To: Product design
From: Engineering manager
Subject: Kick-off, hand-operated bench sheet metal brake

Garages, roofers and model makers ask us for a small brake that folds one straight bend in thin sheet. They now bend over angle iron in a vice, which leaves wavy edges. We want a bench machine that one person can carry, bolt down and work by hand.

**What it must do**
- Take mild steel to 1.2 mm thick (allow a bending stress of 300 MPa) and up to 750 mm wide, which is half of a standard 1,500 mm sheet.
- Make any bend up to a finished 90 degrees. Mild steel springs back 2 to 5 degrees.
- Fold flanges down to 30 mm.
- Keep the angle within 2 degrees along a full-width bend.
- Need no more than 200 N from each hand. Some users will pull with one hand only, and nothing may yield when they do.

**Where it works**
- On a bench or on our own stand. Both have four holes for M10 or 3/8 in bolts, in two pairs: 63 mm front to back within a pair, 822 mm from pair to pair.
- In unheated, sometimes damp workshops, at about 20 bends a day.

**Limits**
- Mass: 16 kg at most.
- Volume: 2,000 a year.
- Works cost: 85 euros at most, complete. We have no budget for tooling that only pays at larger numbers.

**Who makes it**
We are a general metalworking firm with grinding, welding, turning, press work, painting, milling, sawing, laser cutting and bending in house. Foundries, forges, plastic moulders, heat treaters, platers and stockists of standard parts are within reach.

**Design reasoning**

## What a full-width bend asks for

I size everything for 760 mm, which leaves 5 mm at each end of the widest blank. The bending moment is 300 MPa × 760 × 1.2² / 4 = 82 N·m. At 200 N a hand the levers must reach at least 205 mm. I take 265 mm, which needs 155 N on each, or 310 N if one hand does all the work.

The flange sets the other load. On a 50 mm flange the thrust is 82 N·m / 50 mm = 1,640 N. On the 30 mm flange in the brief it is 2,740 N, and I size the hold-down for that.

## Holding the sheet down

The sheet tries to tip whatever presses on it. A bar 45 mm deep sees 2,740 × 75 / 45 = 4.6 kN upward at its nose.

One layout is a top beam held only at its ends. A solid 45 mm beam must then be about 41 mm thick to stay within 0.5 mm at mid-span. It weighs 11 kg, and with 8.3 kg of bed and apron that already breaks the 16 kg limit. A ribbed beam is lighter, but still needs end posts and a lifting linkage, which work against the cost aim.

I choose a loose bar, 45 × 12 × 760 mm, held by three C-clamps that slide along the bed. One stands in the middle and the others 265 mm either side of it, so that the bar loads all three evenly. The clamps support it inside its length, so it can be thin: 3 kg. It is C45 flat with a 45 degree bevel, a blunt nose 2.5 mm high and, at its lower edge, a 1 mm radius for the sheet to wrap round. The user sets it back 3 mm from the bending edge for the thickest sheet. The bed allows 0 to 23.5 mm.

## Where the hinge can go

The apron must turn about the bed's top front edge, or a gap opens as it swings. A long hinge on that line fails: a 12 mm barrel would stand 6 mm above the bed, under the sheet. So the axis is carried by two short pins outside the sheet, one at each end.

The feet carry the pins and stand 20 mm above the bed. The bed between them is 770 mm long. The apron is 768.4 mm, with 0.8 mm of end play each side. Its 4 mm weld beads leave 760.4 mm clear for the sheet.

## Two milled angles

Bed and apron need a sharp heel. An angle bent from 6 mm plate has an outside radius of 13.5 mm, so it is out. A flat apron as stiff as a ribbed one would be 26 mm thick and weigh nearly 11 kg.

I use rolled S355 angle, 70 × 45 × 8, with 1.5 mm milled off both outer faces. That leaves 68.5 × 43.5 × 6.5 mm and 4.1 kg each. With the apron level, the two ribs hang back to back 0.7 mm apart, and their meeting is the lower stop.

## Feet, sockets and pins

The feet need no sharp edge, so they are bent from 6 mm S235 plate. With the bed top 60 mm above the bench, its rib ends at 16.5 mm, above the 13.5 mm bend radius, so the bed's end butts on flat plate. The flanges turn outward and put the bolt holes on the 822 mm pitch.

Each lever socket is S355 flat, 30 × 18 mm, welded to the apron. A rebate lets it swing round the foot. A land in the rebate meets the foot's top 15 degrees past upright and ends the travel.

The C45 pins are pressed into the sockets and turn greased in the feet, with 0.2 mm of play for the welding jig's error. Bending puts at most about 1,370 N on each, or 25 MPa on 4.7 mm of bearing length. At 20 bends a day I see no need for bushes.

The levers are 12 mm rod in reamed sockets, each held by an M6 set screw. At the socket's mouth the stress is 155 N × 170 mm / 165 mm³ = 159 MPa, and 318 MPa with one hand. If the set screw bears first, the 11 mm waist under it sees up to 310 N × 185 mm / 131 mm³ = 439 MPa. Normalised C45 yields at about 340 MPa, so the rod is 42CrMo4, bought quenched and tempered, which yields above 700 MPa.

## Clamps for a hard hand

The clamps press 21 mm ahead of the bar's rear edge. Against tipping they need 2,740 × 75 / 21 = 9.8 kN. Two clamps would need 4.9 kN each, more than a normal hand-tightening, so there are three, at 3.3 kN each. With friction of 0.15 under the sheet and under the lower jaws, that also grips 2.9 kN against sliding back, only 7% above the thrust. I assume the 0.15, so it must be measured, and the clamp force raised if it is lower. They are tightened by feel, so I design for half as much again: 4.9 kN.

The frame is 10 mm S355 plate with a 28 mm spine. At 4.9 kN the spine sees 238 MPa against a yield of 355, but the inner corners yield sooner, as told at the end. Its throat of 45 mm passes the bed's rear edge by 3.5 mm, and by 1.4 mm at the rounded lower corner. The opening of 98 mm keeps the screw boss clear of the apron, which, leaning back 15 degrees, reaches 69 mm above the bed and under the front of the boss. The boss starts at 91 mm.

A Tr12 × 3 screw has a lead angle of 5 degrees and locks itself. Greased, it takes 4.9 N·m, about 85 N on the tommy bar. A hard hand puts about 310 MPa in that 6 mm bar, so it is 42CrMo4; S235 would yield. The pad swivels on a ball, so it does not drag the bar out of line.

## Making 2,000 a year

The cost aim rules out forged clamps and cast feet, which need dies or patterns first.

- **Bed and apron:** sawn and milled.
- **Feet:** laser-cut and bent, with holes drilled after bending so that they stay true.
- **Sockets:** sawn from flat and machined; lever bores are reamed after welding.
- **Clamp frames:** laser-cut from one thickness.
- **Pins, levers, bosses, screws and pads:** turned from bar.
- **Pressing bar:** sawn and bevelled.
- **Tommy bars:** cut from wire, with pinched ends.
- **Bought:** 40 mm ball knobs to DIN 319 and M6 × 14 set screws.

Feet, sockets, apron and the bed's underside are painted, and clamps and levers zinc-plated, against damp. The working faces stay bare.

## Order of assembly

1. Weld the bed between the feet in a jig that sets the pivot seats on the bed's edge.
2. Weld the apron between the sockets, ream the lever bores, mask and paint.
3. Lower the apron over the feet and press the pins in from outside.
4. Fit levers, set screws and knobs.
5. Weld each boss to its frame and plate them. Run the screw through, close the pad on its ball, fit the tommy bar and pinch its ends.
6. Lay the bar on the bed, slide the clamps on from the rear and tighten them.

## Check against the brief

- **Width and thickness:** met only near an edge of the sheet. By calculation it bends 760 mm in 1.2 mm steel, but the clamp spines stand 72 mm behind the bending edge, so a full-width sheet can have no more than that behind its bend. The middle clamp puts the same limit on any sheet wider than 255 mm, the gap between its spine and the next. Is that enough for the buyer? More needs deeper, heavier clamps.
- **Finished 90 degrees:** travel is met, 105 degrees from level against 95 with springback, with 1.9 mm left between apron and nose for 1.2 mm sheet.
- **Within 2 degrees:** to be tested with both hands. On a 50 mm flange I estimate 0.7 mm of apron bow, which leaves the middle a degree or more open. Missed with one hand, as the full 82 N·m at one end twists the apron by about 2 degrees more. A steel strip must be welded across the apron's open side, before its faces are milled, to stiffen it against twist and bow; its thickness has to be worked out.
- **30 mm flange:** missed at full rating, by its angle. The three clamps hold the sheet against tipping, and against sliding back if the friction is as assumed, but the apron bows by 0.7 × 2,740 / 1,640 = 1.2 mm, over 2 degrees on this flange, so the strip must be sized for that too.
- **Hand force:** met with both hands, 155 N each. One hand alone needs 310 N, and the levers bear it: they see 439 MPa at most and yield above 700 MPa. Sockets, welds, pins and feet have still to be worked out for that pull.
- **Bolts:** met, four 10.5 mm holes at 63 and 822 mm, if the welding jig keeps the 822 mm within the 0.5 mm that the holes leave round M10 bolts.
- **Mass:** 15.1 kg as modelled, of which bed, apron and bar make 11.2 kg. That leaves 0.9 kg for the strip, the spring and thicker clamp frames: open until all are sized.
- **20 bends a day:** to be tested.
- **Damp:** to be tested. The bare faces need oil in storage, and must be wiped dry before use or the grip is lost.
- **Cost:** not costed. The loose bar, stock sections and absence of dies serve it; the third clamp and the alloy levers add to it. Every piece must be priced, and the sum held against the 85 euros, before release.

I accept these weak spots:

- If the middle clamp is left off under full-width sheet, the outer two must be moved from 265 to 210 mm either side of the middle. Left outside, they let the bar lift by up to an estimated 4 mm. Even at 210 mm, two clamps hold a 30 mm flange only in sheet to 0.9 mm.
- Let go, the apron rests 0.9 degrees below level, 1.1 mm low at its outer edge.
- Setback and final angle are judged by eye.
- Nothing stops an outer clamp from being set too far out. Beyond about 320 mm from the middle, its tommy bar can catch the lever and must be turned aside.

I do not accept that nothing holds the apron raised: let go, it can crush fingers between the ribs. A spring must balance its weight; its torque and cost have to be worked out.

Nor do I accept that the skin of the clamp's inner corners yields from an estimated 4.4 kN, so that a hard hand leaves a very small permanent spread. The frames need plate of at least 10 × 4.9 / 4.4 = 11.1 mm, so 12 mm, which adds 0.3 kg.

The model that follows has neither the spring, the strip nor the thicker frames yet, and all three hold up its release. Deeper clamps wait for the buyer's answer.

design.py (build123d, millimetres) builds the pieces and their assembly, and ends with product, the parts list, where each made piece names the folder of its shop programs. Its other words: bodies: what moves as one, the first standing still; joins: how the copies of a body hold; joints: a tree, each at 0 in the pose drawn; after: joints that move first; holds_by: the pair that keeps a setting, or hand, or load; loose: taken away before the rest moves; stops: copies that meet at the end of a range; order: each copy with the way it comes from, and how far; show: about six seconds of the product at work; stands: false if it is held, hung or bolted down; mounted: what a wall, door or bench holds; set: formed after fitting; slack: loose by nature, but captive; posed: set so for the photo, and falls to its stop; yearly: how many are made in a year; spec: the ratings, loads, sizes and flows of such a product; lead: screwed in along its way.

FILE: design.py
"""Bench sheet metal brake with a loose pressing bar: 760 mm wide, for mild steel to 1.2 mm."""
from math import degrees, radians, sin, tan

from build123d import *


# The hinge axis runs along y, on the bed's top front edge
WIDTH, PIVOT_Z = 760, 60
WELD_LEG = 4
BED_L = WIDTH + 2 * (WELD_LEG + 1)  # the widest sheet passes between the beads on the apron
PIVOT_D = 12  # reamed
RIGHT, LEFT = -1, 1  # the ends along y, as the user sees them
END_PLAY = 0.8  # apron and socket to foot
HEEL_GAP = 0.7  # level apron to bed
APRON_UP = 15  # its travel past upright

# Feet: bent from 6 mm plate
FOOT_H, FOOT_FLANGE, FOOT_T = 80, 40, 6
FOOT_BEND = 7.5  # the tightest that the plate takes
FOOT_L, FOOT_X = 90, 29  # length, and its middle behind the pivot
FOOT_CORNER = 3  # the corner that the socket swings round
BOLT_D, BOLT_PITCH, BOLT_OUT = 10.5, 63, 26  # ISO 273 clearance for M10 or 3/8 in bench bolts

# Bed and apron: angle 70 x 45 x 8, milled on both outer faces; its rolled root and toe radii are left off
ANGLE_W, ANGLE_H, ANGLE_T = 70, 45, 8
MILLED_OFF = 1.5  # cleans up the rolled faces
FACE_W, RIB_W, LEG_T = ANGLE_W - MILLED_OFF, ANGLE_H - MILLED_OFF, ANGLE_T - MILLED_OFF
APRON_L = BED_L - 2 * END_PLAY

# Sockets: flat 30 x 18, measured from the pivot
SOCKET_W, SOCKET_T, SOCKET_UP, SOCKET_DOWN = 30, 18, 95, 18
NOSE_D, NOSE_ANGLE = 14, 40
REBATE_R, REBATE_DEPTH = 25.5, FOOT_T + 2 * END_PLAY  # clears the foot
CHEEK_T = SOCKET_T - REBATE_DEPTH
BORE_D, BORE_DEPTH = 12, 40  # reamed after welding
SET_D, SET_L, SET_KEY, SET_KEY_DEPTH, SET_Z = 6, 14, 3, 3.5, 80  # ISO 4026 set screw
SOCKET_Y = APRON_L / 2 + SOCKET_T / 2

# Pivot pins: pressed into the socket up to a flush countersunk head, running greased in the foot.
# With the apron level, a drift laid along the bed drives them out again.
HEAD_D, SINK_D = 14, 15
PIN_TIGHT, PIN_PLAY = 0.06, 0.2  # H7/u8 in the socket; the play takes up the welding jig's error
PIN_L = CHEEK_T + FOOT_T  # ends short of the bed by the end play

# Levers, and their bought ball knobs: DIN 319, 40 with M10
LEVER_D, REACH = 12, 265
SPIGOT_D, SPIGOT_L = BORE_D - 0.1, BORE_DEPTH
WAIST_D, WAIST_L, WAIST_RAMP = 11, 5, 2  # the set screw's tip lies in it
WAIST_Z = SET_Z - SOCKET_UP
STUD_D, STUD_PITCH, STUD_L = 10, 1.5, 14
RELIEF_D, RELIEF_W = 7.8, 3
KNOB_D, KNOB_SEAT, KNOB_THREAD = 40, 17, 16
LEVER_L = REACH - SOCKET_UP - KNOB_SEAT

# Pressing bar: flat 45 x 12 with a 45 degree bevel
BAR_W, BAR_T, BAR_L = 45, 12, WIDTH
BAR_NOSE, BAR_NOSE_R = 2.5, 1  # the sheet wraps round this radius
SETBACK = 3  # set by hand: this suits the thickest sheet, and thinner takes less

# Clamps, measured from the screw's axis and the anvil
CLAMP_X, CLAMP_Y = 27, 265  # the bar then loads all three evenly
CLAMPS = {1: RIGHT, 2: LEFT, 3: 0}  # copy number: its place along the bed, in CLAMP_Y from the middle
THROAT, SPINE_W, ARM_H, OPENING = 45, 28, 21, 98
PLATE_T = 10
OUTER_R, INNER_R = 31, 11
ANVIL_W, ANVIL_H, TIP_R = 18, 5, 2
BOSS_D, BOSS_L = 22, 22  # the weld bead beside it is left off
ANVIL_Z = PIVOT_Z - LEG_T
BOSS_Z = ANVIL_Z + OPENING + (ARM_H - BOSS_L) / 2

# Clamp screws, measured from the centre of the ball: stub trapezoidal thread Tr12 x 3, DIN 380
SCREW_D, LEAD, FLANK = 12, 3, 15
GROOVE_TIP = 1.3  # leaves 0.35 of backlash for weld pull and zinc
SCREW_ROOT, NUT_BORE, NUT_ROOT = 9.7, 10.2, 12.5
SCREW_L, THREAD_END, CONE_FROM, CONE_TO = 133, 114, 6, 11
BALL_D, NECK_D = 9, 7
TOMMY_Z, TOMMY_HOLE = 124, 6.2

# Swivel pads
PAD_D, PAD_RIM, PAD_SHOULDER, PAD_BLEND, COLLAR_D, PAD_H = 21, 1.5, 3.5, 2, 13, 12.5
CUP_D, CUP_FLOOR, CUP_MOUTH, LIP_H = 9.2, 3.5, 8, 3
DRILL_POINT = 118
BALL_Z = CUP_FLOOR + BALL_D / 2 / sin(radians(DRILL_POINT / 2))
SCREW_Z = PIVOT_Z + BAR_T + BALL_Z

# Tommy bars, pinched flat at both ends
TOMMY_D, TOMMY_L, TOMMY_OFFSET = 6, 76, 20
PINCH_L, PINCH_W, PINCH_T = 6, 7.4, 4.4

EDGE, LEAD_IN = 0.5, 1  # chamfers
ON_END = (Align.CENTER, Align.CENTER, Align.MIN)


def point_height(d):
    """Height of a twist drill's cone."""
    return d / 2 / tan(radians(DRILL_POINT / 2))


def drilled(d, depth):
    """A blind hole from z = 0 upward, ending in the drill's point."""
    with BuildPart() as hole:
        with BuildSketch(Plane.XZ):
            Polygon((0, 0), (d / 2, 0), (d / 2, depth), (0, depth + point_height(d)), align=None)
        revolve(axis=Axis.Z)
    return hole.part


def thread_groove(root_d, open_d):
    """One turn of the trapezoidal groove, starting on +x at z = 0."""
    tip, mouth = GROOVE_TIP / 2, GROOVE_TIP / 2 + abs(open_d - root_d) / 2 * tan(radians(FLANK))
    with BuildPart() as turn:
        with BuildLine() as path:
            Helix(LEAD, LEAD, root_d / 2)
        with BuildSketch(Plane.XZ):
            Polygon((root_d / 2, -tip), (open_d / 2, -mouth), (open_d / 2, mouth), (root_d / 2, tip), align=None)
        sweep(path=path.line, is_frenet=True)
    return turn.part


def foot(side):
    """Heel on the x axis. The two feet differ only in which end is the front."""
    with BuildPart() as angle:
        with BuildSketch(Plane.YZ) as section:
            Rectangle(FOOT_T, FOOT_H, align=Align.MIN)
            Rectangle(FOOT_FLANGE, FOOT_T, align=Align.MIN)
            fillet(section.vertices().sort_by_distance((FOOT_T, FOOT_T))[0], FOOT_BEND)
            fillet(section.vertices().sort_by_distance((0, 0))[0], FOOT_BEND + FOOT_T)
        extrude(amount=FOOT_L / 2, both=True)
        fillet(angle.edges().group_by(Axis.Z)[-1].sort_by(Axis.X, reverse=side == RIGHT)[0], FOOT_CORNER)
        with Locations((0, BOLT_OUT)), GridLocations(BOLT_PITCH, 0, 2, 1):
            Hole(BOLT_D / 2)
        with Locations(Plane.XZ * Pos(-side * FOOT_X, PIVOT_Z)):
            Hole(PIVOT_D / 2)
    return angle.part


def make_right_foot():
    return foot(RIGHT)


def make_left_foot():
    return foot(LEFT)


def milled_angle(length):
    """Heel on the x axis, working face on z = 0."""
    with BuildPart() as angle:
        with BuildSketch(Plane.YZ):
            Rectangle(FACE_W, LEG_T, align=Align.MIN)
            Rectangle(LEG_T, RIB_W, align=Align.MIN)
        extrude(amount=length / 2, both=True)
    return angle.part


def make_bed():
    return milled_angle(BED_L)


def make_apron():
    return milled_angle(APRON_L)


def make_left_socket():
    with BuildPart() as socket:
        with BuildSketch(Plane.XZ), Locations((0, -SOCKET_DOWN)):
            Rectangle(SOCKET_W, SOCKET_DOWN + SOCKET_UP, align=(Align.CENTER, Align.MIN))
        extrude(amount=SOCKET_T / 2, both=True)
        with BuildSketch(Plane.XZ):  # turned nose
            drop = (SOCKET_W - NOSE_D / 2) * tan(radians(NOSE_ANGLE))
            Polygon((NOSE_D / 2, SOCKET_UP), (SOCKET_W, SOCKET_UP - drop), (SOCKET_W, SOCKET_UP), align=None)
        revolve(axis=Axis.Z, mode=Mode.SUBTRACT)
        with BuildSketch(Plane.XZ.offset(SOCKET_T / 2)):  # rebate, with a land that lies on the foot at the end of the stroke
            Circle(REBATE_R)
            Rectangle(SOCKET_W, FOOT_H - PIVOT_Z, rotation=APRON_UP, align=Align.MIN)
        extrude(amount=-REBATE_DEPTH, mode=Mode.SUBTRACT)
        with Locations(-Plane.XZ.offset(-SOCKET_T / 2)):
            CounterSinkHole(PIVOT_D / 2, SINK_D / 2, counter_sink_angle=90)
        add(Pos(0, 0, SOCKET_UP) * Rot(180, 0, 0) * drilled(BORE_D, BORE_DEPTH), mode=Mode.SUBTRACT)
        chamfer(socket.faces().sort_by(Axis.Z)[-1].inner_wires()[0].edges(), EDGE)
        with BuildSketch(Plane.YZ), Locations((0, SET_Z)):  # M6 for the set screw
            Circle(SET_D / 2)
        extrude(amount=SOCKET_W / 2, mode=Mode.SUBTRACT)
    return socket.part


def make_right_socket():
    return mirror(make_left_socket(), Plane.XZ)


def make_pivot_pin():
    seat, journal = (PIVOT_D + PIN_TIGHT) / 2, (PIVOT_D - PIN_PLAY) / 2
    with BuildPart() as pin:
        with BuildSketch(Plane.XZ) as half:
            Polygon((0, 0), (HEAD_D / 2, 0), (HEAD_D / 2, (SINK_D - HEAD_D) / 2), (seat, SINK_D / 2 - seat), (seat, CHEEK_T - EDGE),
                    (journal, CHEEK_T), (journal, PIN_L), (0, PIN_L), align=None)
            chamfer(half.vertices().sort_by_distance((journal, PIN_L))[0], EDGE)
        revolve(axis=Axis.Z)
    return pin.part


def make_lever():
    with BuildPart() as lever:
        with BuildSketch(Plane.XZ) as half:
            Rectangle(LEVER_D / 2, LEVER_L, align=Align.MIN)
            Rectangle(SPIGOT_D / 2, SPIGOT_L, align=(Align.MIN, Align.MAX))
            with Locations((0, LEVER_L)):
                Rectangle(RELIEF_D / 2, RELIEF_W, align=Align.MIN)
            with Locations((0, LEVER_L + RELIEF_W)):
                Rectangle(STUD_D / 2, STUD_L - RELIEF_W, align=Align.MIN)
            rows = half.vertices().group_by(Axis.Y)
            chamfer([rows[k].sort_by(Axis.X)[-1] for k in (0, -1)], LEAD_IN)
            with Locations((0, WAIST_Z)):
                Polygon((WAIST_D / 2, -WAIST_L / 2), (SPIGOT_D / 2, -WAIST_L / 2 - WAIST_RAMP), (SPIGOT_D / 2, WAIST_L / 2 + WAIST_RAMP),
                        (WAIST_D / 2, WAIST_L / 2), align=None, mode=Mode.SUBTRACT)
        revolve(axis=Axis.Z)
    return lever.part


def make_knob():
    with BuildPart() as knob:
        with Locations((0, 0, KNOB_SEAT)):
            Sphere(KNOB_D / 2)
        split(bisect_by=Plane.XY)
        Cylinder(STUD_D / 2, KNOB_THREAD, align=ON_END, mode=Mode.SUBTRACT)
    return knob.part


def make_set_screw():
    with BuildPart() as screw:
        Cylinder(SET_D / 2, SET_L, align=(Align.CENTER, Align.CENTER, Align.MAX))
        chamfer(screw.edges().sort_by(Axis.Z)[0], EDGE)
        with BuildSketch():
            RegularPolygon(SET_KEY / 2, 6, major_radius=False)
        extrude(amount=-SET_KEY_DEPTH, mode=Mode.SUBTRACT)
    return screw.part


def make_pressing_bar():
    with BuildPart() as bar:
        with BuildSketch(Plane.XZ) as section:
            Rectangle(BAR_W, BAR_T, align=Align.MIN)
            chamfer(section.vertices().sort_by_distance((0, BAR_T))[0], BAR_T - BAR_NOSE)
            fillet(section.vertices().sort_by_distance((0, 0))[0], BAR_NOSE_R)
        extrude(amount=BAR_L / 2, both=True)
    return bar.part


def make_clamp_frame():
    back, top, bottom = THROAT + SPINE_W, OPENING + ARM_H, -ANVIL_H - ARM_H
    with BuildPart() as frame:
        with BuildSketch(Plane.XZ) as outline:
            Polygon((BOSS_D / 2, top), (BOSS_D / 2, OPENING), (THROAT, OPENING), (THROAT, -ANVIL_H),
                    (ANVIL_W / 2 + ANVIL_H, -ANVIL_H), (ANVIL_W / 2, 0), (-ANVIL_W / 2, 0),
                    (-ANVIL_W / 2, -2 * ANVIL_H), (ANVIL_W, bottom), (back, bottom), (back, top), align=None)
            fillet(outline.vertices().filter_by_position(Axis.X, back, back), OUTER_R)
            fillet(outline.vertices().filter_by_position(Axis.X, THROAT, THROAT), INNER_R)
            fillet(outline.vertices().group_by(Axis.X)[0], TIP_R)
        extrude(amount=PLATE_T / 2, both=True)
    return frame.part


def make_clamp_boss():
    with BuildPart() as boss:
        Cylinder(BOSS_D / 2, BOSS_L, align=ON_END)
        Hole(NUT_BORE / 2)
        chamfer(boss.edges().filter_by(GeomType.CIRCLE), EDGE)
        groove = thread_groove(NUT_ROOT, NUT_BORE - EDGE)
        first = (SCREW_Z - BOSS_Z + THREAD_END + LEAD / 2) % LEAD  # in step with the ridge of the tightened screw
        for turn in range(-2, BOSS_L // LEAD + 1):
            add(Pos(0, 0, first + turn * LEAD) * groove, mode=Mode.SUBTRACT)
    return boss.part


def make_clamp_screw():
    with BuildPart() as screw:
        with BuildSketch(Plane.XZ) as half:
            Polygon((0, 0), (NECK_D / 2, 0), (NECK_D / 2, CONE_FROM), (SCREW_D / 2, CONE_TO),
                    (SCREW_D / 2, SCREW_L), (0, SCREW_L), align=None)
            chamfer(half.vertices().sort_by_distance((SCREW_D, SCREW_L))[0], LEAD_IN)
        revolve(axis=Axis.Z)
        Sphere(BALL_D / 2)
        groove = thread_groove(SCREW_ROOT, SCREW_D + EDGE)
        for z in range(THREAD_END - LEAD, CONE_FROM - LEAD, -LEAD):
            add(Pos(0, 0, z) * groove, mode=Mode.SUBTRACT)
        with Locations(Plane.YZ * Pos(0, TOMMY_Z)):
            Hole(TOMMY_HOLE / 2)
    return screw.part


def make_swivel_pad(mouth=CUP_MOUTH, height=PAD_H):
    """The lip is closed from the cup's width to the mouth once the ball is in."""
    closed, lip = (CUP_D - mouth) / 2, PAD_H - LIP_H
    with BuildPart() as pad:
        with BuildSketch(Plane.XZ) as half:
            Polygon((0, 0), (PAD_D / 2, 0), (PAD_D / 2, PAD_RIM), (COLLAR_D / 2, PAD_SHOULDER), (COLLAR_D / 2, lip),
                    (COLLAR_D / 2 - closed, height), (mouth / 2, height), (CUP_D / 2, lip),
                    (CUP_D / 2, CUP_FLOOR + point_height(CUP_D)), (0, CUP_FLOOR), align=None)
            fillet(half.vertices().sort_by_distance((COLLAR_D / 2, PAD_SHOULDER))[0], PAD_BLEND)
        revolve(axis=Axis.Z)
    return pad.part


def make_tommy_bar():
    with BuildPart() as bar:
        with BuildSketch(Plane.YZ):
            Circle(TOMMY_D / 2)
        extrude(amount=TOMMY_L / 2 - PINCH_L, both=True)
        with BuildSketch(Plane.YZ.offset(TOMMY_L / 2 - PINCH_L), Plane.YZ.offset(-TOMMY_L / 2)):
            SlotOverall(PINCH_W, PINCH_T, rotation=90)
        extrude(amount=PINCH_L)
    return bar.part


# The apron stands at 0 when upright. Level, its rib meets the bed's; raised, the sockets' lands meet the feet.
APRON_DOWN = -90 - degrees(HEEL_GAP / RIB_W)
SCREW_OPEN = (BOSS_Z - PIVOT_Z - BAR_T - PAD_H) / LEAD * 360  # the pad meets the boss
SCREW_FREE = 2 * 360
TOMMY_SLIDE = TOMMY_L / 2 - PINCH_L - SCREW_D / 2
SHEET_T, SHEET_STRESS = 1.2, 300  # the rating: mm and MPa
SHEET_FLANGE = 30  # the shortest flange that the clamps hold at full width and thickness
BEND_MOMENT = SHEET_STRESS * WIDTH * SHEET_T**2 / 4
HAND_FORCE = BEND_MOMENT / REACH / 2
THRUST = BEND_MOMENT / SHEET_FLANGE  # of the apron on the flange: upward at first, backward at the end
GRIP = 0.15  # friction under the sheet and under the anvils
PRISING = THRUST * (SHEET_FLANGE + BAR_W) / (SETBACK + BAR_W - CLAMP_X)  # the bar tips about its rear edge
CLAMP_FORCE = max(PRISING, THRUST / (2 * GRIP)) / len(CLAMPS)  # on each, against tipping and against sliding back
CLAMP_TORQUE = 0.125 * SCREW_D * CLAMP_FORCE  # with greased thread and ball: 85 N on the tommy bar
HARD_HAND = 1.5  # the clamps are tightened by feel, and must bear this much more
SIDES = {1: RIGHT, 2: LEFT}  # copy number: its end of the brake
TOMMY_WAY = {1: (0, 1, 0), 2: (1, 0, 0), 3: (1, 0, 0)}  # where each tommy bar points once its screw is tight

if __name__ == "__main__":
    pin, lever, knob = make_pivot_pin(), make_lever(), make_knob()
    frame, boss, screw = make_clamp_frame(), make_clamp_boss(), make_clamp_screw()
    pad, tommy, set_screw = make_swivel_pad(), make_tommy_bar(), make_set_screw()
    sockets = [Pos(0, side * SOCKET_Y, PIVOT_Z) for side in SIDES.values()]
    clamps = [Pos(CLAMP_X, side * CLAMP_Y) for side in CLAMPS.values()]
    spindles = [Plane((CLAMP_X, side * CLAMP_Y, 0), TOMMY_WAY[n]).location for n, side in CLAMPS.items()]
    assembly = Compound(children=[
        Pos(0, 0, PIVOT_Z) * Rot(180, 0, -90) * make_bed(),  # Bed-1
        Pos(FOOT_X, -BED_L / 2) * Rot(0, 0, 180) * make_right_foot(),  # Right foot-1
        Pos(FOOT_X, BED_L / 2) * make_left_foot(),  # Left foot-1
        Pos(0, 0, PIVOT_Z + HEEL_GAP) * Rot(0, -90, -90) * make_apron(),  # Apron-1
        sockets[0] * make_right_socket(),  # Right socket-1
        sockets[1] * make_left_socket(),  # Left socket-1
        *[Pos(0, side * (SOCKET_Y + SOCKET_T / 2), PIVOT_Z) * Rot(side * 90, 0, 0) * pin for side in SIDES.values()],  # Pivot pin
        *[place * Pos(0, 0, SOCKET_UP) * lever for place in sockets],  # Lever
        *[place * Pos(0, 0, REACH - KNOB_SEAT) * knob for place in sockets],  # Knob
        *[place * Pos(WAIST_D / 2 + SET_L, 0, SET_Z) * Rot(0, 90, 0) * set_screw for place in sockets],  # Set screw
        Pos(SETBACK, 0, PIVOT_Z) * make_pressing_bar(),  # Pressing bar-1
        *[place * Pos(0, 0, ANVIL_Z) * frame for place in clamps],  # Clamp frame
        *[place * Pos(0, 0, BOSS_Z) * boss for place in spindles],  # Clamp boss
        *[place * Pos(0, 0, SCREW_Z) * screw for place in spindles],  # Clamp screw
        *[place * Pos(0, 0, PIVOT_Z + BAR_T) * pad for place in clamps],  # Swivel pad
        *[place * Pos(TOMMY_OFFSET, 0, SCREW_Z + TOMMY_Z) * tommy for place in spindles],  # Tommy bar
    ])

BLUE, YELLOW_ZINC = "#0a6cb4 paint", "#bfae78 zinc steel"
S235, S355, C45, ALLOY = "mild steel S235", "structural steel S355", "steel C45", "alloy steel 42CrMo4"
product = {
    "name": "Bench sheet metal brake, 760 mm",
    "yearly": 2000,
    "pieces": {
        "Bed": {"folder": "bed", "material": S355, "finish": "steel"},  # bare on top, blue below
        "Right foot": {"folder": "right_foot", "material": S235, "finish": BLUE},
        "Left foot": {"folder": "left_foot", "material": S235, "finish": BLUE},
        "Apron": {"folder": "apron", "material": S355, "finish": BLUE},  # its working face is bare
        "Right socket": {"folder": "right_socket", "material": S355, "finish": BLUE},
        "Left socket": {"folder": "left_socket", "material": S355, "finish": BLUE},
        "Pivot pin": {"folder": "pivot_pin", "material": C45, "finish": BLUE},  # only its outer end is painted
        "Lever": {"folder": "lever", "material": ALLOY, "finish": "zinc steel",
                  "threads": [{"male": True, "d": STUD_D, "pitch": STUD_PITCH, "from": [0, 0, LEVER_L + RELIEF_W], "to": [0, 0, LEVER_L + STUD_L]}]},
        "Knob": {"bought": f"ball knob DIN 319 {KNOB_D} M{STUD_D} with threaded bush", "material": "bakelite", "finish": "black plastic", "grams": 50,
                 "threads": [{"male": False, "d": STUD_D, "pitch": STUD_PITCH, "from": [0, 0, 0], "to": [0, 0, KNOB_THREAD]}]},
        "Set screw": {"bought": f"ISO4026 M{SET_D}x{SET_L}", "finish": "blackened steel"},
        "Pressing bar": {"folder": "pressing_bar", "material": C45, "finish": "steel"},
        "Clamp frame": {"folder": "clamp_frame", "material": S355, "finish": YELLOW_ZINC},
        "Clamp boss": {"folder": "clamp_boss", "material": S235, "finish": YELLOW_ZINC},
        "Clamp screw": {"folder": "clamp_screw", "material": ALLOY, "finish": "zinc steel"},
        "Swivel pad": {"folder": "swivel_pad", "material": S235, "finish": "zinc steel", "set": True},
        "Tommy bar": {"folder": "tommy_bar", "material": ALLOY, "finish": "zinc steel", "set": True},
    },
    "bodies": {
        "frame": ["Bed-1", "Right foot-1", "Left foot-1"],
        "apron": ["Apron-1", "Right socket-1", "Left socket-1",
                  *[f"{piece}-{n}" for piece in ("Pivot pin", "Lever", "Knob", "Set screw") for n in SIDES]],
        "bar": ["Pressing bar-1"],
        **{f"clamp {n}": [f"Clamp frame-{n}", f"Clamp boss-{n}"] for n in CLAMPS},
        **{f"screw {n}": [f"Clamp screw-{n}"] for n in CLAMPS},
        **{f"pad {n}": [f"Swivel pad-{n}"] for n in CLAMPS},
        **{f"tommy {n}": [f"Tommy bar-{n}"] for n in CLAMPS},
    },
    "joins": [  # MIG fillets, in jigs: under the bed and clear of the pivots, on both sides of the apron, round the clamp arms
        ["Right foot-1", "Bed-1", "weld"], ["Left foot-1", "Bed-1", "weld"],
        ["Right socket-1", "Apron-1", "weld"], ["Left socket-1", "Apron-1", "weld"],
        ["Pivot pin-1", "Right socket-1", "press"], ["Pivot pin-2", "Left socket-1", "press"],
        *[[f"Clamp boss-{n}", f"Clamp frame-{n}", "weld"] for n in CLAMPS],
    ],

    "joints": [
        {"name": "fold", "type": "hinge", "on": "frame", "moves": "apron", "at": [0, 0, PIVOT_Z], "axis": [0, 1, 0],
         "range": [APRON_DOWN, APRON_UP], "holds_by": "hand", "posed": True},  # let go, it falls to level
        # The bar has no guide: it also rises by the sheet's thickness and lifts right off
        {"name": "setback", "type": "slide", "on": "frame", "moves": "bar", "at": [CLAMP_X, 0, PIVOT_Z], "axis": [1, 0, 0],
         "range": [-SETBACK, FACE_W - BAR_W - SETBACK], "loose": True, "after": {f"screw {n}": SCREW_FREE for n in CLAMPS}},
        *[joint for n, side in CLAMPS.items() for joint in (
            # A slackened clamp has no guide either: it is moved along the bed, and also comes off to the rear.
            # These ranges keep the tommy bars clear of each other and of the levers.
            {"name": f"clamp {n}", "type": "slide", "on": "frame", "moves": f"clamp {n}", "at": [CLAMP_X, side * CLAMP_Y, ANVIL_Z],
             "axis": [0, -side or 1, 0],
             "range": [CLAMP_Y + TOMMY_L + LEVER_D / 2 - SOCKET_Y, CLAMP_Y - 2.5 * TOMMY_L] if side else [-TOMMY_L / 2, TOMMY_L / 2], "loose": True, "after": {f"screw {n}": SCREW_FREE}},
            {"name": f"screw {n}", "type": "screw", "on": f"clamp {n}", "moves": f"screw {n}", "at": [CLAMP_X, side * CLAMP_Y, BOSS_Z],
             "axis": [0, 0, 1], "pitch": LEAD, "range": [0, SCREW_OPEN]},  # off the brake it closes on down to the anvil
            {"name": f"pad {n}", "type": "ball", "on": f"screw {n}", "moves": f"pad {n}", "at": [CLAMP_X, side * CLAMP_Y, SCREW_Z],
             "axis": [0, 0, 1], "range": [-7, 7], "slack": True, "after": {f"screw {n}": SCREW_FREE}},
            # The tommy bar also rolls in its hole
            {"name": f"tommy {n}", "type": "slide", "on": f"screw {n}", "moves": f"tommy {n}",
             "at": [CLAMP_X, side * CLAMP_Y, SCREW_Z + TOMMY_Z], "axis": TOMMY_WAY[n],
             "range": [-TOMMY_SLIDE - TOMMY_OFFSET, TOMMY_SLIDE - TOMMY_OFFSET], "holds_by": "hand"})],
    ],
    "stops": [
        {"joint": "fold", "at": APRON_DOWN, "between": ["Apron-1", "Bed-1"]},
        {"joint": "fold", "at": APRON_UP, "between": ["Right socket-1", "Right foot-1"]},
        *[{"joint": f"screw {n}", "at": 0, "between": [f"Swivel pad-{n}", "Pressing bar-1"]} for n in CLAMPS],
        *[{"joint": f"screw {n}", "at": SCREW_OPEN, "between": [f"Swivel pad-{n}", f"Clamp boss-{n}"]} for n in CLAMPS],
    ],
    "order": [
        {"put": ["Bed-1"]},
        {"put": ["Right foot-1"], "from": [0, -1, 0], "travel": 20},
        {"put": ["Left foot-1"], "from": [0, 1, 0], "travel": 20},
        {"group": "apron", "steps": [
            {"put": ["Apron-1"]},
            {"put": ["Right socket-1"], "from": [0, -1, 0], "travel": 20},
            {"put": ["Left socket-1"], "from": [0, 1, 0], "travel": 20}]},
        {"put": ["@apron"], "from": [0, 0, 1], "travel": 50},
        *[{"put": [f"Pivot pin-{n}"], "from": [0, side, 0], "travel": 45} for n, side in SIDES.items()],
        *[step for n in SIDES for step in (
            {"put": [f"Lever-{n}"], "from": [0, 0, 1], "travel": 40},
            {"put": [f"Set screw-{n}"], "from": [1, 0, 0], "travel": 20},
            {"put": [f"Knob-{n}"], "from": [0, 0, 1], "travel": 25})],
        {"put": ["Pressing bar-1"], "from": [0, 0, 1], "travel": 100},
        *[step for n, side in CLAMPS.items() for step in (
            {"group": f"clamp {n}", "steps": [
                {"put": [f"Clamp frame-{n}"]},
                {"put": [f"Clamp boss-{n}"], "from": [-1, 0, 0], "travel": 30},
                {"put": [f"Clamp screw-{n}"], "from": [0, 0, 1], "travel": 105, "lead": LEAD, "at": [CLAMP_X, side * CLAMP_Y, BOSS_Z]},
                {"put": [f"Swivel pad-{n}"], "path": [[0, 0, -10], [-30, 0, 0]]},
                {"put": [f"Tommy bar-{n}"], "from": TOMMY_WAY[n], "travel": 40}]},
            {"put": [f"@clamp {n}"], "from": [1, 0, 0], "travel": 70})],  # it goes on slack and is then tightened
    ],
    "show": [
        {"move": {"fold": -90}, "seconds": 1.1},
        {"move": {f"screw {n}": SCREW_FREE for n in CLAMPS}, "seconds": 0.8},
        {"move": {"setback": 4}, "seconds": 0.3},
        {"move": {"setback": 0}, "seconds": 0.3},
        {"move": {f"screw {n}": 0 for n in CLAMPS}, "seconds": 0.8},
        {"move": {"fold": 5}, "seconds": 1.6},
        {"move": {"fold": 0}, "seconds": 0.4},
    ],
    "stands": False,
    "mounted": ["Right foot-1", "Left foot-1"],
    "spec": {
        "mates": [[copy, f"holes {BOLT_PITCH}"] for copy in ("Right foot-1", "Left foot-1")],
        "loads": [*[{"on": f"Knob-{n}", "newtons": HAND_FORCE, "way": [1, 0, 0]} for n in SIDES],
                  {"joint": "fold", "newton_metres": BEND_MOMENT / 1000},
                  {"on": "Apron-1", "newtons": THRUST, "way": [-1, 0, 0]},
                  {"on": "Pressing bar-1", "newtons": THRUST, "way": [0, 0, 1]},
                  *[{"on": f"Clamp screw-{n}", "newtons": HARD_HAND * CLAMP_FORCE, "way": [0, 0, 1]} for n in CLAMPS],
                  *[{"joint": f"screw {n}", "newton_metres": HARD_HAND * CLAMP_TORQUE / 1000} for n in CLAMPS]],
    },
}
